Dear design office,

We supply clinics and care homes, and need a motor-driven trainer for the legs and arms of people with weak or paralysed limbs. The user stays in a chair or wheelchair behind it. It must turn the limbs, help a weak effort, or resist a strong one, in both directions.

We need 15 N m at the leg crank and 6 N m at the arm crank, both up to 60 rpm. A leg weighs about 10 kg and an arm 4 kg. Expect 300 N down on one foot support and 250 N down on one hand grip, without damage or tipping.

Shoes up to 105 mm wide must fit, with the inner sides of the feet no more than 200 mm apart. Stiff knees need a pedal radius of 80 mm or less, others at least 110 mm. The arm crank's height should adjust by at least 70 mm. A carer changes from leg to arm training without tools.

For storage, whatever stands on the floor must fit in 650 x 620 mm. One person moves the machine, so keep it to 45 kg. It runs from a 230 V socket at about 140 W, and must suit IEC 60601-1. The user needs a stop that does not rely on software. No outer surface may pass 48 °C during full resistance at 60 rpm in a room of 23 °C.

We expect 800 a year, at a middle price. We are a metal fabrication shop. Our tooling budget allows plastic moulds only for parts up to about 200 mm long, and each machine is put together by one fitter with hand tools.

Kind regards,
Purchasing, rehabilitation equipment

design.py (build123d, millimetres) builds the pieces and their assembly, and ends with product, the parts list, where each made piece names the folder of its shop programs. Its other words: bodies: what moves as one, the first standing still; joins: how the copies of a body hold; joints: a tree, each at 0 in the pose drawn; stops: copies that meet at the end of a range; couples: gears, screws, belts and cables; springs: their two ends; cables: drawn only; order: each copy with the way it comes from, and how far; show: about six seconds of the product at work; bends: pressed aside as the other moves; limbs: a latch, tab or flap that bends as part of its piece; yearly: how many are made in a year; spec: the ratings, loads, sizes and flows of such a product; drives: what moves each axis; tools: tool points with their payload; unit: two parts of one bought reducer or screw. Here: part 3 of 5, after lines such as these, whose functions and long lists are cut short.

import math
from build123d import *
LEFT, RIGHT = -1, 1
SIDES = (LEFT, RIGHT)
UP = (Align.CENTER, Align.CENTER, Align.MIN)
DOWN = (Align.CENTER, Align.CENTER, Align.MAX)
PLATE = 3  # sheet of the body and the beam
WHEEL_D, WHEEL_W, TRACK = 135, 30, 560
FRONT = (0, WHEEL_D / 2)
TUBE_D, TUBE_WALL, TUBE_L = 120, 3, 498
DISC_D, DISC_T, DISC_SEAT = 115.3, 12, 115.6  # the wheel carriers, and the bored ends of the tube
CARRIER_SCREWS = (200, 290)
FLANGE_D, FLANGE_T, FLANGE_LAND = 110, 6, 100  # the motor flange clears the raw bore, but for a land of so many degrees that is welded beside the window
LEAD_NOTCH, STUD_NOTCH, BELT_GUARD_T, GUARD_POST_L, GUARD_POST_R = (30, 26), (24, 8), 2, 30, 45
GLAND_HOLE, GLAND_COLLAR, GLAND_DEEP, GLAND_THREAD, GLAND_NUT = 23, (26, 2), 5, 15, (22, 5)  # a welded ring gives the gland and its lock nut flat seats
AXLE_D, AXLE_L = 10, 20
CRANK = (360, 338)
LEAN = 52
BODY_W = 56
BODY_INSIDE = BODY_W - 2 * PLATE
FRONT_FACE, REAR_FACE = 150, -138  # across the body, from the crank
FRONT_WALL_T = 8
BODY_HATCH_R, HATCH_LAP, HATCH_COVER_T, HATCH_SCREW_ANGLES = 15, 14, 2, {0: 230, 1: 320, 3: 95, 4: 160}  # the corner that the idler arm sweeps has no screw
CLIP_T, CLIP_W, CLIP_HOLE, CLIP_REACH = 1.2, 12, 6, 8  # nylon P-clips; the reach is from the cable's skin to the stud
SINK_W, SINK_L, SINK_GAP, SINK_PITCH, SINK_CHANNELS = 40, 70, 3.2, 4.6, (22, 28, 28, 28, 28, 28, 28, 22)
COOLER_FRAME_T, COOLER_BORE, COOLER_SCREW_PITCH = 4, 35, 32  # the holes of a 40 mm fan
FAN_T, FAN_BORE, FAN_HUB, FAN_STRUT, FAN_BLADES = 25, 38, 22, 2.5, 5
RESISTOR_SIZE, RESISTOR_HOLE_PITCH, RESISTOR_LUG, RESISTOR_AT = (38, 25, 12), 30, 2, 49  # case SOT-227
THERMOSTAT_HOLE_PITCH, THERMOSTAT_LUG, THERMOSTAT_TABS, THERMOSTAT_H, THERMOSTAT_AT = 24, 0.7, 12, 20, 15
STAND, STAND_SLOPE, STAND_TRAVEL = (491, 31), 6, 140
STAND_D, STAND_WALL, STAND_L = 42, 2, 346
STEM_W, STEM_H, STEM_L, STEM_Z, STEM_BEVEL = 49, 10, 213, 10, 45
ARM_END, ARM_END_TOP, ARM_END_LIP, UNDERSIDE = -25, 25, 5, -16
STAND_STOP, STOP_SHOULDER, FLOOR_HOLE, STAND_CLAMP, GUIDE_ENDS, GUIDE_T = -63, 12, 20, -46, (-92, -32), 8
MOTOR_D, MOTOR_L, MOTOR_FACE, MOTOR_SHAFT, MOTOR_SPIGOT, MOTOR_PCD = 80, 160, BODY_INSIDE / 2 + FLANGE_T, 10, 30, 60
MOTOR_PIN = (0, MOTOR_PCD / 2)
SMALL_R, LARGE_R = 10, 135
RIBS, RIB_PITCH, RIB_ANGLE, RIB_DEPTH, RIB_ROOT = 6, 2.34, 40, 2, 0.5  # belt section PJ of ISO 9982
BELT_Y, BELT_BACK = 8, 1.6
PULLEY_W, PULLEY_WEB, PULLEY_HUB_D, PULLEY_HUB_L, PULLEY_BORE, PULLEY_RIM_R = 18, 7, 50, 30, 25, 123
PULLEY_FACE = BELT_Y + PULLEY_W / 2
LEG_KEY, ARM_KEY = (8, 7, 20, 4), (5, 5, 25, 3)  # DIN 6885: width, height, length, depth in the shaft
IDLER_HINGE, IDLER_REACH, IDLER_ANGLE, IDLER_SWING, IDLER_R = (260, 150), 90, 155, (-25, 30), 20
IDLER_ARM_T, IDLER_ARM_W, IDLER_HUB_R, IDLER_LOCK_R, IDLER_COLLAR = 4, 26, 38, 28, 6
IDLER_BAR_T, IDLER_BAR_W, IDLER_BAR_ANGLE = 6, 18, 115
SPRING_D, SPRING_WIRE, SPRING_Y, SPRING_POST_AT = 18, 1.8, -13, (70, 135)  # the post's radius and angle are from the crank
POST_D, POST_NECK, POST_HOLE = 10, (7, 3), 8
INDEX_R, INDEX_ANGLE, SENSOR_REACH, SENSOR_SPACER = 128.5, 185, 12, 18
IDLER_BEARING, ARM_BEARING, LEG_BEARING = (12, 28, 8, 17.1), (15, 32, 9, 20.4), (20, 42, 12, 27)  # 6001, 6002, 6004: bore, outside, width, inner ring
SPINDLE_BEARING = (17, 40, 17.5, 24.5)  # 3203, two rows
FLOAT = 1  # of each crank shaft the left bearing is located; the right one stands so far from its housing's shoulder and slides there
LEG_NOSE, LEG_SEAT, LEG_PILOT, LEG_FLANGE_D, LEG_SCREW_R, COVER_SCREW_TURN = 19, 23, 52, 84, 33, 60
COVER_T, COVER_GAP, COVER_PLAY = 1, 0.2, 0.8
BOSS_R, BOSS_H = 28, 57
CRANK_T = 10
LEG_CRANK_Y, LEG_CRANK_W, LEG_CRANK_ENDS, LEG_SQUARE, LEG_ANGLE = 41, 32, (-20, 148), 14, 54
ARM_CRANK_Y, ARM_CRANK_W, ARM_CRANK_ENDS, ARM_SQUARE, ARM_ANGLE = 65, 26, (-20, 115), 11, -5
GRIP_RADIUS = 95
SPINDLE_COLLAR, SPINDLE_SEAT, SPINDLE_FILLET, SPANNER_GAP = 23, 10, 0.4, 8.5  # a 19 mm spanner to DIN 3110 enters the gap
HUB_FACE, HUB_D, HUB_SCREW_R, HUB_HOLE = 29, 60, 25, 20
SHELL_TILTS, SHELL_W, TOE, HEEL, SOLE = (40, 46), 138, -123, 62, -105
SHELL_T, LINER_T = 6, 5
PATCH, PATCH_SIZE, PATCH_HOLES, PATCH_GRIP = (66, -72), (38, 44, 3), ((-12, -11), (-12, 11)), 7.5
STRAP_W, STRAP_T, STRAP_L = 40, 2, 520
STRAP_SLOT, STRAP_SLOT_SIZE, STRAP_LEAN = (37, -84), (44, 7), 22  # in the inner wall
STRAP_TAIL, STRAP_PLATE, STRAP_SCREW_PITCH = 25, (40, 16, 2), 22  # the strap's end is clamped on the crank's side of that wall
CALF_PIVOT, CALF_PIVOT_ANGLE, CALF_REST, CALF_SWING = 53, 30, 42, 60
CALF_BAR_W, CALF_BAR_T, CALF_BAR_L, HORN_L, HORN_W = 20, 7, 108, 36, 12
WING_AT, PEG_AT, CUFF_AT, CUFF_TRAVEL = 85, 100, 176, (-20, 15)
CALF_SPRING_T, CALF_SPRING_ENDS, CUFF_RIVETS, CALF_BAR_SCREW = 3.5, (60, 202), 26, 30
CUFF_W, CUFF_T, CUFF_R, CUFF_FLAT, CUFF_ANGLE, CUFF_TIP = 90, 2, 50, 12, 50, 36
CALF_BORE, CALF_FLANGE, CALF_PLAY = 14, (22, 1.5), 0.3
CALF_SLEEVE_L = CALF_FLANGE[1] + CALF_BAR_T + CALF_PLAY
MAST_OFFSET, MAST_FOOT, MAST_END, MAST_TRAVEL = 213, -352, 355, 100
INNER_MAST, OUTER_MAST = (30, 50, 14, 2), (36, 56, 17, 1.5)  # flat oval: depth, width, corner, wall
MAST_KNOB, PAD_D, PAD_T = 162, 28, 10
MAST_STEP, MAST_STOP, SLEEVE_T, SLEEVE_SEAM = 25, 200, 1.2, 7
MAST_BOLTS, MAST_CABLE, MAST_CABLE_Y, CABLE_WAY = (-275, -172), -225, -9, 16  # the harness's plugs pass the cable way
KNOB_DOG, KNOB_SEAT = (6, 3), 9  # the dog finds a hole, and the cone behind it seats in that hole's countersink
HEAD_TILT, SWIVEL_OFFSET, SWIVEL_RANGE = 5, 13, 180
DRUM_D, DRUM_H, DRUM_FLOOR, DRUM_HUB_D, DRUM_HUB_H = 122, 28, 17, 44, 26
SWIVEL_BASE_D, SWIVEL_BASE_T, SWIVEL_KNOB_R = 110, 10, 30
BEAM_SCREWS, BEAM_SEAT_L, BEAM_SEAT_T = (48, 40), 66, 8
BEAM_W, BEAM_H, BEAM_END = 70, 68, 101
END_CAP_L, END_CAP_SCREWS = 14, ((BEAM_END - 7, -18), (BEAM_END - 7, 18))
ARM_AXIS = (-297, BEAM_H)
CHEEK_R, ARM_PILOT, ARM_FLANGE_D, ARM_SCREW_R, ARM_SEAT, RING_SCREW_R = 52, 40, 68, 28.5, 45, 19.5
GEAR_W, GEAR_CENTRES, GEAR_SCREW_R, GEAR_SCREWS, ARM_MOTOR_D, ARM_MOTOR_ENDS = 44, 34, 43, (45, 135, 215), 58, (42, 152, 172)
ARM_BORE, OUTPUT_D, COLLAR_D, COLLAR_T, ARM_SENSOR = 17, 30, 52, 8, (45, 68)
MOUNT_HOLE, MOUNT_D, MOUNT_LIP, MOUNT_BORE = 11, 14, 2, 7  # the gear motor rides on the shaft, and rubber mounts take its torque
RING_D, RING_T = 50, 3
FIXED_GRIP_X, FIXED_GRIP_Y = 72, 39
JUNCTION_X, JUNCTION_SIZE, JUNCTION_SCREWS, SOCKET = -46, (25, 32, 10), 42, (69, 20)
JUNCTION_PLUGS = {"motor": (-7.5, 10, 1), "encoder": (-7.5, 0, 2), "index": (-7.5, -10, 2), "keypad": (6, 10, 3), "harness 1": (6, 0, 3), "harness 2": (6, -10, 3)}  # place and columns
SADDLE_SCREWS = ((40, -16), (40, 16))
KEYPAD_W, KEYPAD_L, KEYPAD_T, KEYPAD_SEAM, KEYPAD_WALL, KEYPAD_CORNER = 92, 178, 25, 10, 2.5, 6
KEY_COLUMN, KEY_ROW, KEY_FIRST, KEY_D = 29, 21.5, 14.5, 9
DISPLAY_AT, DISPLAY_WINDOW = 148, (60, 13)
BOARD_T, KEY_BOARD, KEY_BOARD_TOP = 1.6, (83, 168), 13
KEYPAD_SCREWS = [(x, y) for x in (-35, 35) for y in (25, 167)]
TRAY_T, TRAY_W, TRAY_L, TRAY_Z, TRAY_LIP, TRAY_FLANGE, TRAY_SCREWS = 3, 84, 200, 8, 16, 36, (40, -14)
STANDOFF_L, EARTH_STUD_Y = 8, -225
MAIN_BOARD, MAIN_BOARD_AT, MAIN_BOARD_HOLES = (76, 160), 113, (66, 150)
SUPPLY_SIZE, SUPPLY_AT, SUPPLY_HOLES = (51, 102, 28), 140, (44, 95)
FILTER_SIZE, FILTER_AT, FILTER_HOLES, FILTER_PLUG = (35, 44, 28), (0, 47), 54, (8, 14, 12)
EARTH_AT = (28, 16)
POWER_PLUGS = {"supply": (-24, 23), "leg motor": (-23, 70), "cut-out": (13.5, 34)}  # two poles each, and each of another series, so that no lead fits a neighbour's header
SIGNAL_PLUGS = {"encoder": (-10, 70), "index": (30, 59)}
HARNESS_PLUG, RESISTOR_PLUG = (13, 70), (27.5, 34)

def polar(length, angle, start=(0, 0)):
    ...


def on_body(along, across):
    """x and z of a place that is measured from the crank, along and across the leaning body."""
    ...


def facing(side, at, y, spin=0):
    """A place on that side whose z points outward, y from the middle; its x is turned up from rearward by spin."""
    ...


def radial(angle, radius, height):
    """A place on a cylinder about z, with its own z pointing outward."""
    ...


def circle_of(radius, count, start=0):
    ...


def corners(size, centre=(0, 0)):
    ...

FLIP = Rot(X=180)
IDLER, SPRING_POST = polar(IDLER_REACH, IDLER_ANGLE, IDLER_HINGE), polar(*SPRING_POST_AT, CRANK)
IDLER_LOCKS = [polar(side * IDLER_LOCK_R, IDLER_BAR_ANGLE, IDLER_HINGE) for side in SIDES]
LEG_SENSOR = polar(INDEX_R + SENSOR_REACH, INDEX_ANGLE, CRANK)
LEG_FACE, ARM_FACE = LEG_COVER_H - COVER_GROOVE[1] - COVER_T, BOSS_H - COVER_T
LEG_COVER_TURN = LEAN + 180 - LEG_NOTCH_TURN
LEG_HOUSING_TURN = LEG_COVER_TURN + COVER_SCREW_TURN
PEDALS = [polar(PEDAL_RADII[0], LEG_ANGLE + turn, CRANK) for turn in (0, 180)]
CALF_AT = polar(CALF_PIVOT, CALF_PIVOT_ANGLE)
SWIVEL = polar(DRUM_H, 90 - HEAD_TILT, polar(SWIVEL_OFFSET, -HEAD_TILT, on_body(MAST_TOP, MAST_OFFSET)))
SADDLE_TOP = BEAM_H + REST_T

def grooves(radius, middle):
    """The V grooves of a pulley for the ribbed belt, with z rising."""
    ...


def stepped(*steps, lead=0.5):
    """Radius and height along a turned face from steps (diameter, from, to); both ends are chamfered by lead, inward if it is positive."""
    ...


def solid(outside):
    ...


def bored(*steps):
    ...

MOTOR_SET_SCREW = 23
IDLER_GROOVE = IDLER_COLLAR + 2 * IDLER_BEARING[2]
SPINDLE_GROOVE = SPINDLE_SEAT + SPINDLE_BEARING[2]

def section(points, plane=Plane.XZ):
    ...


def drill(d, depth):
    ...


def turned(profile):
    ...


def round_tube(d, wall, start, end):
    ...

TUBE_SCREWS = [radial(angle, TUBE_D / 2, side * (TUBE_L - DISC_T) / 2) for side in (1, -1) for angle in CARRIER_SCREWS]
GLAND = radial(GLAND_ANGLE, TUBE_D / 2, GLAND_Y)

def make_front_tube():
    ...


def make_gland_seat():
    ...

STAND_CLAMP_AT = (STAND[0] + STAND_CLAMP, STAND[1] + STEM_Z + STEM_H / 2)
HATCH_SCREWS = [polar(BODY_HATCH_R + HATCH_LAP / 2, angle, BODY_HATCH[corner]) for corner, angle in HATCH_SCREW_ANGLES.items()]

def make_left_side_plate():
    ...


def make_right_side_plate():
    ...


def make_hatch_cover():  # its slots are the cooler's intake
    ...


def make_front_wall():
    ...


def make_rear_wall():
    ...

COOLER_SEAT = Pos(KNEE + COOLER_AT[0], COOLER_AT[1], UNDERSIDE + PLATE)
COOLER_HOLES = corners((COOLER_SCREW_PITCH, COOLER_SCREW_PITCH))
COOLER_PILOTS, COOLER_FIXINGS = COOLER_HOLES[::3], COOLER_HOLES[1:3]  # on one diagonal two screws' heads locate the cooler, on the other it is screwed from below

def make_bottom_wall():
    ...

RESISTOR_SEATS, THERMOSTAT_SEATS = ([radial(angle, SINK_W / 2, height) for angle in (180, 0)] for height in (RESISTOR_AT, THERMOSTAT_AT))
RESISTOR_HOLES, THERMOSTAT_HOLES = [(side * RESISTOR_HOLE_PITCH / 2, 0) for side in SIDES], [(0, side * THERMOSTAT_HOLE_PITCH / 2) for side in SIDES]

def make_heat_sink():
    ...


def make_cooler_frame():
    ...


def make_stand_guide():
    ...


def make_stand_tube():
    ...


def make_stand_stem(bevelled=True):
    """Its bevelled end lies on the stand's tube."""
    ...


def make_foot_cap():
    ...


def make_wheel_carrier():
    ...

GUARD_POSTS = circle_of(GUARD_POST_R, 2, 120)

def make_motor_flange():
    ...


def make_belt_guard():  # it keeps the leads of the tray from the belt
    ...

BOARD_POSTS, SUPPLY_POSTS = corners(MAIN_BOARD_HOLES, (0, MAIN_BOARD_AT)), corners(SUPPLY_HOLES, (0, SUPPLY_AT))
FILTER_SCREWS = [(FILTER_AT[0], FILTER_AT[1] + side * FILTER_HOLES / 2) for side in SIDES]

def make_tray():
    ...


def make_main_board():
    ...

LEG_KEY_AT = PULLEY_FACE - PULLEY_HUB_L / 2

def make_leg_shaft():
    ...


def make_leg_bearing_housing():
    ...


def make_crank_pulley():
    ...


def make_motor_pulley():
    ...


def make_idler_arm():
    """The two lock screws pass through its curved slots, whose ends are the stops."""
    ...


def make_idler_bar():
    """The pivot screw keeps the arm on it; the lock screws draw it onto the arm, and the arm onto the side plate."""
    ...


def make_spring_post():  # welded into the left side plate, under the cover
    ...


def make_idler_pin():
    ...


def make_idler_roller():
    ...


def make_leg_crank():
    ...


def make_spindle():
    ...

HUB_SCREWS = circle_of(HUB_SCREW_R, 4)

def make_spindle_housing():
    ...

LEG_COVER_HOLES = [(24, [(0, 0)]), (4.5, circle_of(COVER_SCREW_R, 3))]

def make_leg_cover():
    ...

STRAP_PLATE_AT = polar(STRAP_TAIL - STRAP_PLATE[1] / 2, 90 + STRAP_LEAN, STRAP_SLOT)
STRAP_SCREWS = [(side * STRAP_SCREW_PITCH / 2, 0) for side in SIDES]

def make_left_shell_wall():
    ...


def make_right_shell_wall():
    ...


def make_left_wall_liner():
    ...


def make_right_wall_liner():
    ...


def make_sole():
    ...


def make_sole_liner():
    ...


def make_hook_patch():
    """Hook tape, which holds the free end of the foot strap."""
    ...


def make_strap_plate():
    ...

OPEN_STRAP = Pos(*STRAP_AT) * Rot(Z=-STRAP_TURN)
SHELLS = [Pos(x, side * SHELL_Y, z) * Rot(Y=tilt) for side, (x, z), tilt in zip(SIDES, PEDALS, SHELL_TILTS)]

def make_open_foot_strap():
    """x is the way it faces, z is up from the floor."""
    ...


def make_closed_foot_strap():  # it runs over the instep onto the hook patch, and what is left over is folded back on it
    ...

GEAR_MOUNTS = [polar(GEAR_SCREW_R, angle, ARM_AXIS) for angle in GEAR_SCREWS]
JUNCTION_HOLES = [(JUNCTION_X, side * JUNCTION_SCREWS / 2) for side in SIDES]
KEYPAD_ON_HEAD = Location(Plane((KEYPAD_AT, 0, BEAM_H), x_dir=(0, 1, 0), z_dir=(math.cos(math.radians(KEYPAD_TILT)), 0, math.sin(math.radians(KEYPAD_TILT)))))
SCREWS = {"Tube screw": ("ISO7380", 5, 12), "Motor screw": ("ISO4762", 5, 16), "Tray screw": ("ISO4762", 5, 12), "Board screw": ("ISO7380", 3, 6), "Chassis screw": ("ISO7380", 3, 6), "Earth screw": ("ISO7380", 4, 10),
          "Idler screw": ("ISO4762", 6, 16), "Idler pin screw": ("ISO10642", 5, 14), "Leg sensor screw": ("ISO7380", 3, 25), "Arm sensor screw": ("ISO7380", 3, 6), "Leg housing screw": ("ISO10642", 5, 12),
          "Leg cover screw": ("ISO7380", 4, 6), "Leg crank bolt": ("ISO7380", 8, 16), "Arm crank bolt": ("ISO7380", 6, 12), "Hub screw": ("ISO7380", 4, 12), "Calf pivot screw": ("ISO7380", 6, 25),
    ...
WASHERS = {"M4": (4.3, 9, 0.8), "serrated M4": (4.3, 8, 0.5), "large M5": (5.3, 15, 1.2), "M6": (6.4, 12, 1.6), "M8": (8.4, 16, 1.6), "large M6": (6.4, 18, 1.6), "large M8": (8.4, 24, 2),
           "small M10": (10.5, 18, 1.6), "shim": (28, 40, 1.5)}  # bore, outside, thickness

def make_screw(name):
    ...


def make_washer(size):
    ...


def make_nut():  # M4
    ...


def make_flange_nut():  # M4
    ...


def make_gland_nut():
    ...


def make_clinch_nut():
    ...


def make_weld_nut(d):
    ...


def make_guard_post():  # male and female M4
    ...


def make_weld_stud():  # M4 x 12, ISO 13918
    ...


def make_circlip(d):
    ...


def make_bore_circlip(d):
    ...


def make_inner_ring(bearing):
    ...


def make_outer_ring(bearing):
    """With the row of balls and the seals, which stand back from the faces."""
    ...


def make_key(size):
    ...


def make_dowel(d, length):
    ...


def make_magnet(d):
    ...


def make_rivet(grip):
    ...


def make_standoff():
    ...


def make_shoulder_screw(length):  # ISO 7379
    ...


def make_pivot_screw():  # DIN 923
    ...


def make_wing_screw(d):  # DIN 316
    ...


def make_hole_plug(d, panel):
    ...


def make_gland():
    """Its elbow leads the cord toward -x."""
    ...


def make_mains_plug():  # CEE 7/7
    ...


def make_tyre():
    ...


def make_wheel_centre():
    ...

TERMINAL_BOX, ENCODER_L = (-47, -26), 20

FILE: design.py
def make_leg_motor():
    """Can, magnets, end shields, terminal box and encoder; z points out of the flange."""
    back = -MOTOR_L - ENCODER_L
    with BuildPart() as motor:
        revolve(section([(5.1, 2), (MOTOR_SPIGOT / 2, 2), (MOTOR_SPIGOT / 2, 0), (MOTOR_D / 2, 0), (MOTOR_D / 2, -MOTOR_L), (26, -MOTOR_L), (26, back), (0, back), (0, back + 5), (5.1, back + 5),
                         (5.1, 12 - MOTOR_L), (26.5, 12 - MOTOR_L), (26.5, -16), (5.1, -16)]), Axis.Z)
        with Locations((TERMINAL_BOX[0] + 1, 0, TERMINAL_BOX[1] - 15)):
            Box(16, 26, 30)
        with Locations(*circle_of(MOTOR_PCD / 2, 4, 45)):
            drill(5, 12)
        with Locations(MOTOR_PIN):
            drill(4.2, 5)
    return motor.part


MOTOR_REACH = MOTOR_FACE - BELT_Y + PULLEY_W / 2


def make_leg_rotor():
    with BuildPart() as rotor:
        revolve(section(solid(stepped((MOTOR_SHAFT, 6 - MOTOR_L - ENCODER_L, 13 - MOTOR_L), (52, 13 - MOTOR_L, -17), (MOTOR_SHAFT, -17, MOTOR_REACH)))), Axis.Z)
        with Locations((MOTOR_SHAFT / 2 - 0.5, 0, MOTOR_REACH)):
            Box(2, MOTOR_SHAFT, 30, align=(Align.MIN, Align.CENTER, Align.MAX), mode=Mode.SUBTRACT)
    return rotor.part


BELT_WHEELS = ((FRONT, SMALL_R), (IDLER, -IDLER_R - BELT_BACK), (CRANK, LARGE_R))  # in the belt's order; its back runs on the idler


def belt_path():
    spans = []
    for (a, ra), (b, rb) in zip(BELT_WHEELS, BELT_WHEELS[1:] + BELT_WHEELS[:1]):
        side = math.degrees(math.atan2(b[1] - a[1], b[0] - a[0]) - math.asin((rb - ra) / math.dist(a, b))) - 90
        spans.append((polar(ra, side, a), polar(rb, side, b)))
    with BuildLine() as path:
        for (start, end), (after, _) in zip(spans, spans[1:] + spans[:1]):
            TangentArc(end, after, tangent=Line(start, end) % 1)
    return path.wire(), spans[0]


def make_belt():
    path, (start, end) = belt_path()
    ribs = [(max(r, 0.5 - RIB_DEPTH), z) for r, z in grooves(0, 0)]
    flank = 0.5 * math.tan(math.radians(RIB_ANGLE / 2))
    ribs = [(r, z + flank * (0, -1, 1, 0)[k % 4]) for k, (r, z) in enumerate(ribs)]
    half, way = RIBS * RIB_PITCH / 2, Vector(end) - Vector(start)
    across = Plane(start, x_dir=(way.Y, -way.X, 0), z_dir=-way)
    with BuildPart() as belt:
        sweep(section([(0, -half), *ribs, (0, half), (BELT_BACK, half), (BELT_BACK, -half)], across), path)
    return belt.part


SPRING_EYE, SPRING_L = (SPRING_D - SPRING_WIRE) / 2, math.dist(SPRING_POST, IDLER)


def make_idler_spring():
    inset = SPRING_EYE - (SPRING_WIRE + POST_NECK[0]) / 2
    with BuildPart() as spring:
        with Locations((inset, 0), (SPRING_L - inset, 0)):
            Torus(SPRING_EYE, SPRING_WIRE / 2)
        with Locations((SPRING_L / 2, 0)):
            Cylinder(SPRING_D / 2, SPRING_L - 2 * (inset + SPRING_EYE), rotation=(0, 90, 0))
    return spring.part


SENSOR_SIZE = (22, 10, 4)


def make_index_sensor():
    """x points from its screw toward the magnet."""
    with BuildPart() as sensor:
        with BuildSketch():
            with Locations((SENSOR_SIZE[0] / 2 - 5, 0)):
                RectangleRounded(*SENSOR_SIZE[:2], 2)
            Circle(1.5, mode=Mode.SUBTRACT)
        extrude(amount=-SENSOR_SIZE[2])
    return sensor.part


# Arm drive: x along the beam, y up, z to the left
MOTOR_LINE = Pos(0, -GEAR_CENTRES) * Rot(Y=90)
PINION_D, OUTPUT_GEAR_D, GEAR_FOOT = 14, 53, PLATE + MOUNT_LIP - BEAM_W / 2


def make_gear_case():
    with BuildPart() as case:
        Cylinder(GEAR_SCREW_R - 4, GEAR_W)
        with Locations(MOTOR_LINE):
            Cylinder(17, 2 * ARM_MOTOR_ENDS[0])
        with Locations(*[(*polar(GEAR_SCREW_R, angle), GEAR_FOOT) for angle in GEAR_SCREWS]):
            Cylinder(6, GEAR_W, align=UP)
            Cylinder(2.5, 12, align=UP, mode=Mode.SUBTRACT)
        Cylinder(OUTPUT_GEAR_D / 2 + 1, 22, mode=Mode.SUBTRACT)
        Cylinder(OUTPUT_D / 2 + 0.1, GEAR_W, mode=Mode.SUBTRACT)
        with Locations(MOTOR_LINE * Pos(Z=ARM_MOTOR_ENDS[0])):
            drill(PINION_D + 1, 2 * ARM_MOTOR_ENDS[0] - 4)
    return case.part


def make_arm_motor():
    face, back, end = ARM_MOTOR_ENDS
    return turned([(4.1, face), (ARM_MOTOR_D / 2, face), (ARM_MOTOR_D / 2, back), (20, back), (20, end), (0, end), (0, end - 4), (4.1, end - 4), (4.1, back - 10), (19.5, back - 10), (19.5, face + 10), (4.1, face + 10)])


def make_arm_rotor():
    face, back, end = ARM_MOTOR_ENDS
    return turned(solid(stepped((8, 5 - face, -16), (PINION_D, -16, 16), (8, 16, face + 11), (38, face + 11, back - 11), (8, back - 11, end - 5))))


def make_output_gear():
    with BuildPart() as wheel:
        revolve(section(stepped((OUTPUT_D, -GEAR_W / 2 - 1, -10), (OUTPUT_GEAR_D, -10, 10), (OUTPUT_D, 10, GEAR_W / 2 + COLLAR_T + 1)) + bored((ARM_BORE, -GEAR_W / 2 - 1, GEAR_W / 2 + COLLAR_T + 1))), Axis.Z)
        Box(ARM_BORE / 2 + 2.3, ARM_KEY[0], 2 * BEAM_W, align=(Align.MIN, Align.CENTER, Align.CENTER), mode=Mode.SUBTRACT)
    return wheel.part


def make_gear_mount():
    hole, lip, bore = MOUNT_HOLE / 2, MOUNT_D / 2, MOUNT_BORE / 2
    return turned([(bore, -PLATE - MOUNT_LIP), (hole, -PLATE - MOUNT_LIP), (hole + 1, -PLATE - 1), (hole + 1, -PLATE), (hole, -PLATE), (hole, 0), (lip, 0), (lip, MOUNT_LIP), (bore, MOUNT_LIP)])


def make_spacer(d, bore, length):
    return round_tube(d, (d - bore) / 2, 0, length)


# Electrics
def unit_on_plate(plate, thickness, body, holes, d):
    """A closed unit that stands on a plate with screw holes."""
    with BuildPart() as unit:
        Box(*plate, thickness, align=UP)
        Box(*body, align=UP)
        with Locations(*holes):
            Hole(d / 2)
    return unit.part


def make_supply():
    return unit_on_plate(SUPPLY_SIZE[:2], BOARD_T, (SUPPLY_SIZE[0], SUPPLY_HOLES[1] - 9, SUPPLY_SIZE[2]), corners(SUPPLY_HOLES), 3.2)


def make_mains_filter():
    return unit_on_plate((FILTER_SIZE[0] / 2, FILTER_HOLES + 8), 1, FILTER_SIZE, [(0, side * FILTER_HOLES / 2) for side in SIDES], 3.2)


def make_filter_plug():
    """A latching plug of two poles, in the filter's keyed inlet."""
    with BuildPart() as plug:
        Box(*FILTER_PLUG, align=UP)
        with Locations((-FILTER_PLUG[0] / 2, 0, 2)):
            Box(2, 4, 8, align=(Align.MAX, Align.CENTER, Align.MIN))
    return plug.part


def make_brake_resistor():
    return unit_on_plate(RESISTOR_SIZE[:2], RESISTOR_LUG, (RESISTOR_HOLE_PITCH - 8, *RESISTOR_SIZE[1:]), RESISTOR_HOLES, 4.3)


def make_thermostat():
    """A snap disc switch in its bracket, with two 6.3 mm tabs."""
    with BuildPart() as switch:
        with BuildSketch():
            Circle(10)
            SlotCenterToCenter(THERMOSTAT_HOLE_PITCH, 8, rotation=90)
            with Locations(*THERMOSTAT_HOLES):
                Circle(1.7, mode=Mode.SUBTRACT)
        extrude(amount=THERMOSTAT_LUG)
        Cylinder(7.5, 11, align=UP)
        with GridLocations(0, THERMOSTAT_TABS, 1, 2):
            Box(6.3, 0.8, THERMOSTAT_H, align=UP)
    return switch.part


def make_fan_frame():
    """The air leaves past the struts, toward -z."""
    with BuildPart() as frame:
        with BuildSketch():
            RectangleRounded(SINK_W, SINK_W, 3)
            Circle(FAN_BORE / 2, mode=Mode.SUBTRACT)
            with Locations(*COOLER_HOLES):
                Circle(1.75, mode=Mode.SUBTRACT)
        extrude(amount=FAN_T)
        with BuildSketch():
            Circle(FAN_HUB / 2)
            for angle in (45, 135):
                Rectangle(FAN_BORE + 1, 2, rotation=angle)
        extrude(amount=FAN_STRUT)
        Cylinder(4, FAN_T - 6, align=UP)
    return frame.part


def make_fan_rotor():
    low, high = FAN_STRUT + 0.5, FAN_T - 1
    with BuildPart() as rotor:
        with Locations(*[radial(360 * k / FAN_BLADES, 0, (low + high) / 2) * Rot(Z=35) for k in range(FAN_BLADES)]):
            Box(high - low, 1, FAN_BORE / 2, align=UP)
        with Locations((0, 0, low)):
            Cylinder(FAN_BORE / 2 - 0.6, high - low, align=UP, mode=Mode.INTERSECT)
            Cylinder(FAN_HUB / 2, high - low, align=UP)
        Cylinder(4.05, FAN_T - 5.9, align=UP, mode=Mode.SUBTRACT)
    return rotor.part


def make_earth_terminal():
    with BuildPart() as terminal:
        with BuildSketch():
            Circle(4)
            Rectangle(8, 4, align=(Align.MIN, Align.CENTER))
            Circle(2.15, mode=Mode.SUBTRACT)
        extrude(amount=0.75)
        with Locations((12, 0, 2.15)):
            Cylinder(2.15, 10, rotation=(0, 90, 0))
    return terminal.part


PLUG_H, LEAD_D, HARNESS_D = 14, 3, 6
SUPPLY_PLUG_SIZE, CUT_OUT_PLUG_SIZE = (6.8, 7.9, 16.5), (5.4, 9.6, 24)  # JST VH and Mini-Fit Jr., plugged in


def make_cable_clip(d):
    """A closed P-clip about its stud; the cable runs along x."""
    reach, loop = CLIP_REACH + d / 2, CLIP_T + d / 2
    with BuildPart() as clip:
        with BuildSketch(Plane.YZ):
            with Locations((-reach, 0)):
                Rectangle(reach + CLIP_W / 2, 2 * CLIP_T, align=(Align.MIN, Align.MIN))
            with Locations((-reach, loop)):
                Circle(loop)
                Circle(d / 2, mode=Mode.SUBTRACT)
        extrude(amount=CLIP_W / 2, both=True)
        Hole(CLIP_HOLE / 2)
    return clip.part


def make_cable_bush():
    return round_tube(CABLE_WAY + 0.4, (CABLE_WAY + 0.4 - HARNESS_D) / 2, -FRONT_WALL_T, 0)


def make_board_plug(columns):
    """A latching plug of two rows at 3 mm, in its keyed header."""
    with BuildPart() as plug:
        Box(3 * columns + 3.6, 7.4, 9.9, align=UP)
        Box(3 * columns + 0.8, 6.8, PLUG_H, align=UP)
        with Locations((0, 3.4, 5)):
            Box(3, 2, 8, align=(Align.CENTER, Align.MIN, Align.MIN))
    return plug.part


def make_supply_plug():
    """A latching plug of two poles at 3.96 mm, on its keyed header; the pins stand 2 from the latch's side."""
    with BuildPart() as plug:
        with Locations((2, 0)):
            Box(*SUPPLY_PLUG_SIZE, align=(Align.MAX, Align.CENTER, Align.MIN))
        with Locations((2, 0, 5)):
            Box(3.7, 5.5, 10, align=(Align.MIN, Align.CENTER, Align.MIN))
    return plug.part


def make_cut_out_plug():
    """A latching plug of two poles at 4.2 mm, in its keyed header."""
    with BuildPart() as plug:
        Box(*CUT_OUT_PLUG_SIZE, align=UP)
        with Locations((0, -CUT_OUT_PLUG_SIZE[1] / 2, 7)):
            Box(3.4, 3, 14, align=(Align.CENTER, Align.MAX, Align.MIN))
    return plug.part


def make_junction():
    """With its six keyed plugs, which point up at the hatch."""
    with BuildPart() as junction:
        add(unit_on_plate((JUNCTION_SIZE[0], JUNCTION_SCREWS + 9), 3, JUNCTION_SIZE, [(0, y) for _, y in JUNCTION_HOLES], 3.4))
        for x, y, columns in JUNCTION_PLUGS.values():
            with Locations((x, y, JUNCTION_SIZE[2])):
                add(make_board_plug(columns))
    return junction.part


CORD_PLUG_SIZE = (16, 10, 5.5)


def make_cord_plug():
    """A keyed plug of six poles at 2 mm, in its side-entry header."""
    with BuildPart() as plug:
        Box(*CORD_PLUG_SIZE, align=DOWN)
    return plug.part


def make_keypad_socket():
    """M12 socket that screws into a panel; z = 0 is the panel's outside."""
    return turned([(0, -8), (6, -8), (6, 0), (8, 0), (8, 2), (6, 2), (6, 9), (0, 9)])


KEYPAD_PLUG_END = (0, -22, 19)


def make_keypad_plug():
    with BuildPart() as plug:
        revolve(section([(0, 9), (6, 9), (6, 2.5), (7.3, 2.5), (7.3, 13), (6, 14), (6, 24), (4, 26), (0, 26)]), Axis.Z)
        with Locations(Pos(*KEYPAD_PLUG_END) * Rot(X=-90)):
            Cone(3.2, 5, -KEYPAD_PLUG_END[1], align=UP)
    return plug.part


SWITCH_H, KEY_TRAVEL, CAP_TOP = 4, 0.5, KEYPAD_T + 2.5 - KEY_BOARD_TOP


def make_key_switch():
    with BuildPart() as switch:
        Box(10, 10, SWITCH_H, align=UP)
        with Locations((0, 0, SWITCH_H)):
            drill(3.6, SWITCH_H - 1)
    return switch.part


def make_key_cap():
    with BuildPart() as cap:
        revolve(section([(0, 1 + KEY_TRAVEL), (1.75, 1 + KEY_TRAVEL), (1.75, SWITCH_H + 2), (KEY_D / 2, SWITCH_H + 2), (KEY_D / 2, CAP_TOP), (0, CAP_TOP)]), Axis.Z)
        fillet(cap.edges().group_by(Axis.Z)[-1], 2)
    return cap.part


def make_push_key():
    with BuildPart() as key:
        Box(6, 6, SWITCH_H, align=UP)
        add(make_key_cap())
    return key.part


def make_display():
    with BuildPart() as display:
        Box(DISPLAY_WINDOW[0] + 8, DISPLAY_WINDOW[1] + 10, KEYPAD_T - KEYPAD_WALL - KEY_BOARD_TOP - 0.5, align=UP)
        Box(DISPLAY_WINDOW[0] - 1, DISPLAY_WINDOW[1] - 1, KEYPAD_T - KEY_BOARD_TOP - 1, align=UP)
    return display.part


def make_grommet():
    return turned([(2.1, 6), (3.2, 6), (4.2, 1.5), (5.5, 1.5), (5.5, 0), (4, 0), (4, -KEYPAD_WALL), (5.5, -KEYPAD_WALL), (5.5, -KEYPAD_WALL - 1.5), (2.1, -KEYPAD_WALL - 1.5)])


# Places. Of a pair, the left copy is the first.
def both(at, y, spin=0):
    return [facing(side, at, y, spin) for side in SIDES]


def opposed(at, y, spin):
    return [facing(LEFT, at, y, spin), facing(RIGHT, at, y, spin + 180)]


def each(places, *inner):
    return [place * at for place in places for at in inner]


def spots(points, z=0, turn=Pos()):
    return [Pos(*at, z) * turn for at in points]


def along_body(across):
    x, z = on_body(0, across)
    return Pos(x, 0, z) * Rot(Y=90 - LEAN)


def flat_at(y, at=(0, 0), spin=0):
    """For a piece that is drawn as seen from the left: its z = 0 lies at y."""
    return facing(LEFT, at, -y, spin)

TUBE = flat_at(0, FRONT)
CARRIERS = [facing(LEFT, FRONT, TUBE_L / 2 - DISC_T), facing(RIGHT, FRONT, TUBE_L / 2 - DISC_T, sum(CARRIER_SCREWS))]
TUBE_ENDS = both(FRONT, TUBE_L / 2)
AXLES, WHEELS = each(TUBE_ENDS, Pos(Z=WASHERS["M8"][2])), both(FRONT, TRACK / 2 - WHEEL_W)
STEM = Pos(STAND[0], 0, STAND[1] + STEM_Z)
FOOT_CAPS = opposed(STAND, STAND_L / 2, 0)
BOTTOM = Pos(STAND[0], 0, STAND[1]) * Rot(Y=STAND_SLOPE)
STOP_SCREW = STEM * Pos(STAND_STOP, 0, STEM_H) * FLIP
FLOOR_PLUG = BOTTOM * Pos(STAND_STOP + 1, 0, UNDERSIDE) * FLIP
STAND_NUT, STAND_WING = facing(RIGHT, STAND_CLAMP_AT, BODY_W / 2), facing(RIGHT, STAND_CLAMP_AT, STEM_W / 2 + 16)
HATCH_BOLTS = [facing(RIGHT, at, BODY_W / 2 + HATCH_COVER_T) for at in HATCH_SCREWS]
GLAND_FACE, GLAND_LOCK = TUBE * GLAND * Pos(Z=GLAND_COLLAR[1]), TUBE * GLAND * Pos(Z=-GLAND_DEEP) * FLIP

COOLER = BOTTOM * COOLER_SEAT
SINK, FAN = COOLER * Pos(Z=COOLER_FRAME_T), COOLER * Pos(Z=SINK_L + 2 * COOLER_FRAME_T)
RESISTORS, THERMOSTATS = each([SINK], *RESISTOR_SEATS), each([SINK], *THERMOSTAT_SEATS)
RESISTOR_SCREWS, THERMOSTAT_SCREWS = each(RESISTORS, *spots(RESISTOR_HOLES, RESISTOR_LUG)), each(THERMOSTATS, *spots(THERMOSTAT_HOLES, THERMOSTAT_LUG))
FAN_SCREWS, PILOT_SCREWS, COOLER_SCREWS = each([FAN], *spots(COOLER_HOLES, FAN_T)), each([COOLER], *spots(COOLER_PILOTS, 0, FLIP)), each([COOLER], *spots(COOLER_FIXINGS, -PLATE, FLIP))

MOTOR = flat_at(MOTOR_FACE, FRONT)
SMALL_PULLEY = facing(RIGHT, FRONT, BELT_Y - PULLEY_W / 2)
MOTOR_SCREWS = each([MOTOR], *spots(circle_of(MOTOR_PCD / 2, 4, 45), FLANGE_T))
POSTS = each([MOTOR], *spots(GUARD_POSTS, FLANGE_T))
GUARD_SCREWS = each(POSTS, Pos(Z=GUARD_POST_L + BELT_GUARD_T))
SET_SCREW = SMALL_PULLEY * radial(0, MOTOR_SHAFT / 2 - 0.5 + SCREWS["Set screw"][2], MOTOR_SET_SCREW)
IDLER_ARM, IDLER_AXLE = flat_at(BODY_INSIDE / 2, IDLER_HINGE), flat_at(BODY_INSIDE / 2 - IDLER_ARM_T, IDLER)
IDLER_BAR = IDLER_ARM * Pos(Z=IDLER_ARM_T) * Rot(Z=IDLER_BAR_ANGLE)
IDLER_BEARINGS = each([IDLER_AXLE], Pos(Z=IDLER_COLLAR), Pos(Z=IDLER_COLLAR + IDLER_BEARING[2]))
IDLER_WASHERS = [facing(RIGHT, at, BODY_W / 2) for at in IDLER_LOCKS]
IDLER_SCREWS, IDLER_PIN_SCREW = each(IDLER_WASHERS, Pos(Z=WASHERS["M6"][2])), IDLER_AXLE * Pos(Z=-IDLER_ARM_T) * FLIP
IDLER_PIVOT, POST = IDLER_BAR * FLIP, facing(RIGHT, SPRING_POST, -BODY_INSIDE / 2)
SPRING_HOOKS = [flat_at(SPRING_Y, at) for at in (IDLER, SPRING_POST)]
SPRING = SPRING_HOOKS[0] * Rot(Z=math.degrees(math.atan2(SPRING_POST[1] - IDLER[1], SPRING_POST[0] - IDLER[0])))
LEG_AXLE, LARGE_PULLEY = facing(RIGHT, CRANK, 0, LEG_ANGLE), flat_at(PULLEY_FACE, CRANK, LEG_ANGLE)
LEG_HOUSINGS, LEG_COVERS = both(CRANK, 0, LEG_HOUSING_TURN), both(CRANK, 0, LEG_COVER_TURN)
LEG_BEARINGS = [facing(LEFT, CRANK, LEG_SEAT), facing(RIGHT, CRANK, LEG_SEAT - FLOAT)]
LEG_HOUSING_SCREWS = each(LEG_HOUSINGS, *spots(circle_of(LEG_SCREW_R, 3), LEG_FACE))
CLINCH_NUTS = each(LEG_HOUSINGS, *spots(circle_of(LEG_SCREW_R, 3), BODY_INSIDE / 2, FLIP))
LEG_COVER_SCREWS = each(LEG_COVERS, *spots(LEG_COVER_HOLES[1][1], LEG_FACE + COVER_T))
LEG_CRANKS = opposed(CRANK, LEG_CRANK_Y, LEG_ANGLE)
LEG_WASHERS = each(LEG_CRANKS, Pos(Z=CRANK_T))
LEG_BOLTS = each(LEG_WASHERS, Pos(Z=WASHERS["large M8"][2]))

TRAY = Pos(0, DISC_T - TUBE_L / 2, FRONT[1] + TRAY_Z)
UNDER_TRAY = TRAY * Pos(Z=-TRAY_T)
BOARD = UNDER_TRAY * Pos(0, MAIN_BOARD_AT, STANDOFF_L)
SUPPLY, FILTER = TRAY * Pos(0, SUPPLY_AT, -STANDOFF_L) * FLIP, UNDER_TRAY * Pos(*FILTER_AT) * FLIP
EARTH = UNDER_TRAY * Pos(*EARTH_AT) * FLIP * Rot(Z=-90)
EARTH_STUD = Pos(0, EARTH_STUD_Y, FRONT[1] - math.sqrt((TUBE_D / 2 - TUBE_WALL) ** 2 - 2.75**2))
EARTH_LUGS = [EARTH, EARTH_STUD * Pos(Z=1) * Rot(Z=90), EARTH_STUD * Pos(Z=1.75) * Rot(Z=125)]
EARTH_WASHERS = [TRAY * Pos(*EARTH_AT), EARTH_STUD * Pos(Z=2.5)]
EARTH_NUTS = each(EARTH_WASHERS, Pos(Z=WASHERS["serrated M4"][2]))
LEAD_CLIPS = [facing(RIGHT, on_body(along, across), -BODY_INSIDE / 2, LEAN) for along, across in ((-320, 68), (-205, 80))]
HARNESS_CLIPS = [facing(RIGHT, at, -BODY_INSIDE / 2, spin) for at, spin in (((125, 100), 0), (on_body(-295, 94), LEAN), ((100, 78), 0))]  # for the resistors' lead, the harness and the cut-out's lead
CLIP_STUDS = LEAD_CLIPS + HARNESS_CLIPS  # all of them lie behind the hatch
CLIP_NUTS = each(CLIP_STUDS, Pos(Z=2 * CLIP_T))
FILTER_INLET = FILTER * Pos(Z=FILTER_SIZE[2])
CABLE_BUSH = along_body(FRONT_FACE) * Pos(0, MAST_CABLE_Y, MAST_CABLE) * Rot(Y=-90)
STANDOFFS = each([UNDER_TRAY], *spots(BOARD_POSTS)) + each([TRAY], *spots(SUPPLY_POSTS, 0, FLIP))
BOARD_SCREWS = each(STANDOFFS, Pos(Z=STANDOFF_L + BOARD_T))
CHASSIS_SCREWS = each([UNDER_TRAY], *spots(FILTER_SCREWS, -1, FLIP))
TRAY_BOLTS = [TRAY * Pos(side * TRAY_SCREWS[0] / 2, TRAY_T, TRAY_SCREWS[1] - TRAY_Z) * Rot(X=-90) for side in SIDES]
PLUGS = {name: BOARD * Pos(*at, BOARD_T) for name, at in {**POWER_PLUGS, **SIGNAL_PLUGS, "harness": HARNESS_PLUG, "resistor": RESISTOR_PLUG}.items()}
MAINS_PLUG = Location(Plane((-150, -640, 18.5), x_dir=(0, 0, 1), z_dir=(-1, -2, 0)))

MAST = along_body(MAST_OFFSET)
MAST_HEADS = [MAST * radial(180, INNER_MAST[3] - INNER_MAST[0] / 2, along) for along in MAST_BOLTS]
MAST_PLUGS = [MAST * radial(180, INNER_MAST[0] / 2, along) for along in MAST_BOLTS]
HEAD = Pos(SWIVEL[0], 0, SWIVEL[1]) * Rot(Y=HEAD_TILT)
KNOBS = each([MAST * radial(0, INNER_MAST[0] / 2, MAST_KNOB), HEAD * Pos(SWIVEL_KNOB_R, 0, -DRUM_FLOOR) * FLIP], Pos(Z=5 - KNOB_SEAT / 2))
MAST_NUT = MAST * radial(90, OUTER_MAST[1] / 2, MAST_STOP)
BUSHES = [HEAD * Pos(Z=DRUM_HUB_H), HEAD * Pos(Z=2 - DRUM_FLOOR) * FLIP]
BEAM_BOLTS = each([HEAD], *spots(corners(BEAM_SCREWS), PLATE + BEAM_SEAT_T))
GEAR, ARM_AXLE = HEAD * flat_at(0, ARM_AXIS), HEAD * flat_at(0, ARM_AXIS, ARM_ANGLE)
MOUNTS = [HEAD * facing(RIGHT, at, BEAM_W / 2) for at in GEAR_MOUNTS]
MOUNT_WASHERS = each(MOUNTS, Pos(Z=MOUNT_LIP))
GEAR_BOLTS = each(MOUNT_WASHERS, Pos(Z=WASHERS["large M5"][2]))
COLLAR = ARM_AXLE * Pos(Z=GEAR_W / 2 + 1)
COLLAR_SCREW = COLLAR * radial(180, OUTPUT_D / 2 + SCREWS["Collar screw"][2], COLLAR_T / 2)
SENSORS = [facing(LEFT, LEG_SENSOR, BODY_INSIDE / 2 - SENSOR_SPACER, INDEX_ANGLE + 180), HEAD * facing(LEFT, polar(*ARM_SENSOR, ARM_AXIS), BEAM_W / 2 - PLATE, ARM_SENSOR[1] + 180)]
SENSOR_SCREWS = [SENSORS[0] * Pos(Z=SENSOR_SPACER + PLATE), SENSORS[1] * Pos(Z=PLATE)]
ARM_SIDES = each([HEAD], *both(ARM_AXIS, 0))
ARM_BEARINGS = [ARM_SIDES[0] * Pos(Z=ARM_SEAT), ARM_SIDES[1] * Pos(Z=ARM_SEAT - FLOAT)]
ARM_HOUSING_SCREWS = each(ARM_SIDES, *spots(circle_of(ARM_SCREW_R, 4), BEAM_W / 2 + 6))
RING_SCREWS = each(ARM_SIDES, *spots(circle_of(RING_SCREW_R, 3), BOSS_H + RING_T))
ARM_CRANKS = each([HEAD], *opposed(ARM_AXIS, ARM_CRANK_Y, ARM_ANGLE))
ARM_WASHERS = each(ARM_CRANKS, Pos(Z=CRANK_T))
ARM_BOLTS = each(ARM_WASHERS, Pos(Z=WASHERS["large M6"][2]))
JUNCTION = HEAD * Pos(JUNCTION_X, 0, PLATE)
JUNCTION_BOLTS = each([HEAD], *spots(JUNCTION_HOLES, PLATE + 3))
KEYPAD_SOCKET = HEAD * Pos(*SOCKET) * FLIP
BEAM_CAP, CAP_SCREWS = HEAD * radial(0, BEAM_END, BEAM_H / 2), each([HEAD], *spots(END_CAP_SCREWS, 0, FLIP))
SADDLE_BOLTS = each([HEAD], *spots(SADDLE_SCREWS, SADDLE_TOP))
KEYPAD = HEAD * KEYPAD_ON_HEAD
ON_KEY_BOARD = KEYPAD * Pos(Z=KEY_BOARD_TOP)
KEYPAD_BOLTS = each([KEYPAD], *spots(KEYPAD_SCREWS, KEY_BOARD_TOP - BOARD_T - KEYPAD_WALL, FLIP))

UNITS = [facing(side, at, LEG_CRANK_Y + CRANK_T, -tilt) for side, at, tilt in zip(SIDES, PEDALS, SHELL_TILTS)] + each(ARM_CRANKS, Pos(GRIP_RADIUS, 0, CRANK_T))  # two pedals, two hand grips
UNIT_BEARINGS, UNIT_RINGS = each(UNITS, Pos(Z=SPINDLE_SEAT)), each(UNITS, Pos(Z=SPINDLE_GROOVE))
UNIT_SCREWS = each(UNITS[:2], *spots(HUB_SCREWS, HUB_FACE + SHELL_T)) + each(UNITS[2:], *spots(HUB_SCREWS, HUB_FACE + PLATE))
GUARDS = each(UNITS[2:], Pos(Z=HUB_FACE))
GRIPS = each(GUARDS, Pos(Z=PLATE)) + each([HEAD], *both((FIXED_GRIP_X, BEAM_H / 2), FIXED_GRIP_Y))
SOLES = [shell * Pos(0, side * SHELL_W / 2, SOLE) for side, shell in zip(SIDES, SHELLS)]
PATCHES = [shell * facing(side, PATCH, SHELL_W) for side, shell in zip(SIDES, SHELLS)]
PATCH_RIVETS = each(PATCHES, *spots(PATCH_HOLES, PATCH_GRIP - SHELL_T))
STRAP_PLATES = [shell * facing(-side, STRAP_PLATE_AT, STRAP_T, STRAP_LEAN) for side, shell in zip(SIDES, SHELLS)]
STRAP_BOLTS = each(STRAP_PLATES, *spots(STRAP_SCREWS, STRAP_PLATE[2]))
PIVOTS = [shell * facing(side, CALF_AT, 0, CALF_REST) for side, shell in zip(SIDES, SHELLS)]  # on the wall's face, z toward the foot
CALF_BARS = each(PIVOTS, Pos(Z=CALF_PLAY / 2 - CALF_SLEEVE_L))
CALF_BAR_SCREWS = each(CALF_BARS, Pos(CALF_BAR_SCREW, 0, CALF_BAR_T))
BAR_PLACES = [CALF_BARS[0], CALF_BARS[1] * Pos(Z=CALF_BAR_T) * FLIP]
PIVOT_WASHERS = each(PIVOTS, Pos(Z=-CALF_SLEEVE_L) * FLIP)
PIVOT_NUTS = each(PIVOT_WASHERS, Pos(Z=WASHERS["large M6"][2]))
WING_WASHERS = each(CALF_BARS, Pos(WING_AT, 0, -CALF_SPRING_T) * FLIP)
WING_SCREWS = each(WING_WASHERS, Pos(Z=WASHERS["M4"][2]) * Rot(Z=90))
CUFFS = [CALF_BARS[0] * Pos(CUFF_AT, 0, STRAP_T), CALF_BARS[1] * Pos(CUFF_AT, 0, STRAP_T) * Rot(Z=180)]
CUFF_PINS = each(CUFFS, *[Pos(side * CUFF_RIVETS / 2, 0, CUFF_T) for side in SIDES])


def copies(piece, places):
    return [place * piece for place in places]


if __name__ == "__main__":
    assembly = Compound(children=[
        TUBE * make_front_tube(),  # Front tube-1
        TUBE * GLAND * make_gland_seat(),  # Gland seat-1
        flat_at(-BODY_INSIDE / 2) * make_left_side_plate(),  # Left side plate-1
        flat_at(BODY_W / 2) * make_right_side_plate(),  # Right side plate-1
        flat_at(BODY_W / 2 + HATCH_COVER_T) * make_hatch_cover(),  # Hatch cover-1
        *copies(make_screw("Hatch screw"), HATCH_BOLTS),  # Hatch screw
        along_body(FRONT_FACE - FRONT_WALL_T / 2) * make_front_wall(),  # Front wall-1
        flat_at(0) * make_rear_wall(),  # Rear wall-1
        BOTTOM * make_bottom_wall(),  # Bottom wall-1
        STEM * Pos(Z=STEM_H) * make_stand_guide(),  # Stand guide-1
        flat_at(0, STAND) * make_stand_tube(),  # Stand tube-1
        STEM * make_stand_stem(),  # Stand stem-1
        *copies(make_foot_cap(), FOOT_CAPS),  # Foot cap
        STOP_SCREW * Pos(Z=STOP_SHOULDER - WASHERS["small M10"][2]) * make_washer("small M10"),  # Stand washer-1
        STOP_SCREW * make_shoulder_screw(STOP_SHOULDER),  # Stand screw-1
        FLOOR_PLUG * make_hole_plug(FLOOR_HOLE, PLATE),  # Floor plug-1
        STAND_NUT * make_weld_nut(8),  # Stand nut-1
        STAND_WING * make_wing_screw(8),  # Stand clamp screw-1
        *copies(make_wheel_carrier(), CARRIERS),  # Wheel carrier
        *copies(make_screw("Tube screw"), each([TUBE], *TUBE_SCREWS)),  # Tube screw
        *copies(make_washer("M8"), TUBE_ENDS),  # Axle washer
        *copies(make_shoulder_screw(AXLE_L), AXLES),  # Axle screw
        *copies(make_wheel_centre(), WHEELS),  # Wheel centre
        *copies(make_tyre(), WHEELS),  # Tyre

        MOTOR * make_motor_flange(),  # Motor flange-1
        MOTOR * Pos(*MOTOR_PIN, FLANGE_T - 10) * make_dowel(4, 10),  # Motor pin-1
        MOTOR * make_leg_motor(),  # Leg motor-1
        MOTOR * make_leg_rotor(),  # Leg rotor-1
        *copies(make_screw("Motor screw"), MOTOR_SCREWS),  # Motor screw
        SMALL_PULLEY * make_motor_pulley(),  # Motor pulley-1
        SET_SCREW * make_screw("Set screw"),  # Set screw-1
        flat_at(BELT_Y) * make_belt(),  # Belt-1
        *copies(make_guard_post(), POSTS),  # Guard post
        MOTOR * Pos(Z=FLANGE_T + GUARD_POST_L) * make_belt_guard(),  # Belt guard-1
        *copies(make_screw("Guard screw"), GUARD_SCREWS),  # Guard screw
        IDLER_ARM * make_idler_arm(),  # Idler arm-1
        IDLER_BAR * make_idler_bar(),  # Idler bar-1
        IDLER_PIVOT * make_pivot_screw(),  # Idler pivot-1
        IDLER_AXLE * make_idler_pin(),  # Idler pin-1
        IDLER_PIN_SCREW * make_screw("Idler pin screw"),  # Idler pin screw-1
        IDLER_AXLE * make_idler_roller(),  # Idler roller-1
        *copies(make_inner_ring(IDLER_BEARING), IDLER_BEARINGS),  # Small bearing inner ring
        *copies(make_outer_ring(IDLER_BEARING), IDLER_BEARINGS),  # Small bearing outer ring
        IDLER_AXLE * Pos(Z=IDLER_GROOVE) * make_circlip(12),  # Small circlip-1
        *copies(make_washer("M6"), IDLER_WASHERS),  # Idler washer
        *copies(make_screw("Idler screw"), IDLER_SCREWS),  # Idler screw
        POST * make_spring_post(),  # Spring post-1
        SPRING * make_idler_spring(),  # Idler spring-1
        LEG_AXLE * make_leg_shaft(),  # Leg shaft-1
        LEG_AXLE * radial(0, PULLEY_BORE / 2 - LEG_KEY[3], LEG_KEY_AT) * make_key(LEG_KEY),  # Leg key-1
        LARGE_PULLEY * make_crank_pulley(),  # Crank pulley-1
        LARGE_PULLEY * Pos(INDEX_R, 0, PULLEY_W - 3) * make_magnet(6),  # Leg index magnet-1
        LARGE_PULLEY * Pos(Z=PULLEY_HUB_L) * make_circlip(25),  # Pulley circlip-1
        *copies(make_leg_bearing_housing(), LEG_HOUSINGS),  # Leg bearing housing
        *copies(make_inner_ring(LEG_BEARING), LEG_BEARINGS),  # Leg bearing inner ring
        *copies(make_outer_ring(LEG_BEARING), LEG_BEARINGS),  # Leg bearing outer ring
        LEG_BEARINGS[0] * FLIP * make_bore_circlip(LEG_BEARING[1]),  # Leg housing circlip-1
        *copies(make_circlip(LEG_BEARING[0]), each(LEG_BEARINGS, Pos(Z=LEG_BEARING[2]))),  # Leg shaft circlip
        *copies(make_screw("Leg housing screw"), LEG_HOUSING_SCREWS),  # Leg housing screw
        *copies(make_clinch_nut(), CLINCH_NUTS),  # Clinch nut
        *copies(make_index_sensor(), SENSORS),  # Index sensor
        SENSORS[0] * make_spacer(6, 3.2, SENSOR_SPACER),  # Sensor spacer-1
        SENSOR_SCREWS[0] * make_screw("Leg sensor screw"),  # Leg sensor screw-1
        SENSOR_SCREWS[1] * make_screw("Arm sensor screw"),  # Arm sensor screw-1
        *copies(make_leg_cover(), LEG_COVERS),  # Leg cover
        *copies(make_screw("Leg cover screw"), LEG_COVER_SCREWS),  # Leg cover screw
        *copies(make_leg_crank(), LEG_CRANKS),  # Leg crank
        *copies(make_washer("large M8"), LEG_WASHERS),  # Leg crank washer
        *copies(make_screw("Leg crank bolt"), LEG_BOLTS),  # Leg crank bolt

        TRAY * make_tray(),  # Tray-1
        *copies(make_screw("Tray screw"), TRAY_BOLTS),  # Tray screw
        *copies(make_standoff(), STANDOFFS),  # Standoff
        BOARD * make_main_board(),  # Main board-1
        PLUGS["supply"] * make_supply_plug(),  # Supply plug-1
        PLUGS["leg motor"] * make_board_plug(1),  # Power plug-1
        PLUGS["cut-out"] * make_cut_out_plug(),  # Cut-out plug-1
        *copies(make_board_plug(2), [PLUGS[name] for name in SIGNAL_PLUGS]),  # Signal plug
        PLUGS["harness"] * make_board_plug(6),  # Harness plug-1
        PLUGS["resistor"] * make_board_plug(4),  # Resistor plug-1
        SUPPLY * make_supply(),  # Power supply-1
        *copies(make_screw("Board screw"), BOARD_SCREWS),  # Board screw
        FILTER * make_mains_filter(),  # Mains filter-1
        FILTER_INLET * make_filter_plug(),  # Filter plug-1
        *copies(make_screw("Chassis screw"), CHASSIS_SCREWS),  # Chassis screw
        EARTH_STUD * make_weld_stud(),  # Earth stud-1
        *copies(make_earth_terminal(), EARTH_LUGS),  # Earth terminal
        *copies(make_washer("serrated M4"), EARTH_WASHERS),  # Earth washer
        *copies(make_nut(), EARTH_NUTS),  # Earth nut
        *copies(make_weld_stud(), CLIP_STUDS),  # Clip stud
        *copies(make_flange_nut(), CLIP_NUTS),  # Clip nut
        *copies(make_cable_clip(LEAD_D), LEAD_CLIPS),  # Lead clip
        *copies(make_cable_clip(HARNESS_D), HARNESS_CLIPS),  # Harness clip
        CABLE_BUSH * make_cable_bush(),  # Cable bush-1
        EARTH * Pos(Z=0.75) * make_screw("Earth screw"),  # Earth screw-1
        GLAND_FACE * make_gland(),  # Cable gland-1
        GLAND_LOCK * make_gland_nut(),  # Gland nut-1
        MAINS_PLUG * make_mains_plug(),  # Mains plug-1

        SINK * make_heat_sink(),  # Heat sink-1
        *copies(make_cooler_frame(), [COOLER, SINK * Pos(Z=SINK_L)]),  # Cooler frame
        *copies(make_screw("Cooler pilot screw"), PILOT_SCREWS),  # Cooler pilot screw
        *copies(make_screw("Cooler screw"), COOLER_SCREWS),  # Cooler screw
        *copies(make_brake_resistor(), RESISTORS),  # Brake resistor
        *copies(make_screw("Resistor screw"), RESISTOR_SCREWS),  # Resistor screw
        THERMOSTATS[0] * make_thermostat(),  # Thermal cut-out-1
        THERMOSTATS[1] * make_thermostat(),  # Stop thermostat-1
        *copies(make_screw("Thermostat screw"), THERMOSTAT_SCREWS),  # Thermostat screw
        FAN * make_fan_frame(),  # Fan frame-1
        FAN * make_fan_rotor(),  # Fan rotor-1
        *copies(make_screw("Fan screw"), FAN_SCREWS),  # Fan screw

        *copies(make_spindle(), UNITS),  # Spindle
        *copies(make_spindle_housing(), UNITS),  # Spindle housing
        *copies(make_inner_ring(SPINDLE_BEARING), UNIT_BEARINGS),  # Spindle bearing inner ring
        *copies(make_outer_ring(SPINDLE_BEARING), UNIT_BEARINGS),  # Spindle bearing outer ring
        *copies(make_circlip(SPINDLE_BEARING[0]), UNIT_RINGS),  # Spindle circlip
        *copies(make_washer("shim"), UNIT_RINGS),  # Hub shim
        *copies(make_screw("Hub screw"), UNIT_SCREWS),  # Hub screw
        SHELLS[0] * make_left_shell_wall(),  # Left shell wall-1
        SHELLS[1] * make_right_shell_wall(),  # Right shell wall-1
        SHELLS[0] * make_left_wall_liner(),  # Left wall liner-1
        SHELLS[1] * make_right_wall_liner(),  # Right wall liner-1
        *copies(make_sole(), SOLES),  # Sole
        *copies(make_sole_liner(), each(SOLES, Pos(Z=SHELL_T))),  # Sole liner
        *copies(make_hook_patch(), PATCHES),  # Hook patch
        *copies(make_rivet(PATCH_GRIP), PATCH_RIVETS),  # Patch rivet
        OPEN_STRAP * make_open_foot_strap(),  # Open foot strap-1
        SHELLS[1] * make_closed_foot_strap(),  # Closed foot strap-1
        *copies(make_strap_plate(), STRAP_PLATES),  # Strap plate
        *copies(make_screw("Strap screw"), STRAP_BOLTS),  # Strap screw
        *copies(make_screw("Calf pivot screw"), each(PIVOTS, Pos(Z=SHELL_T))),  # Calf pivot screw
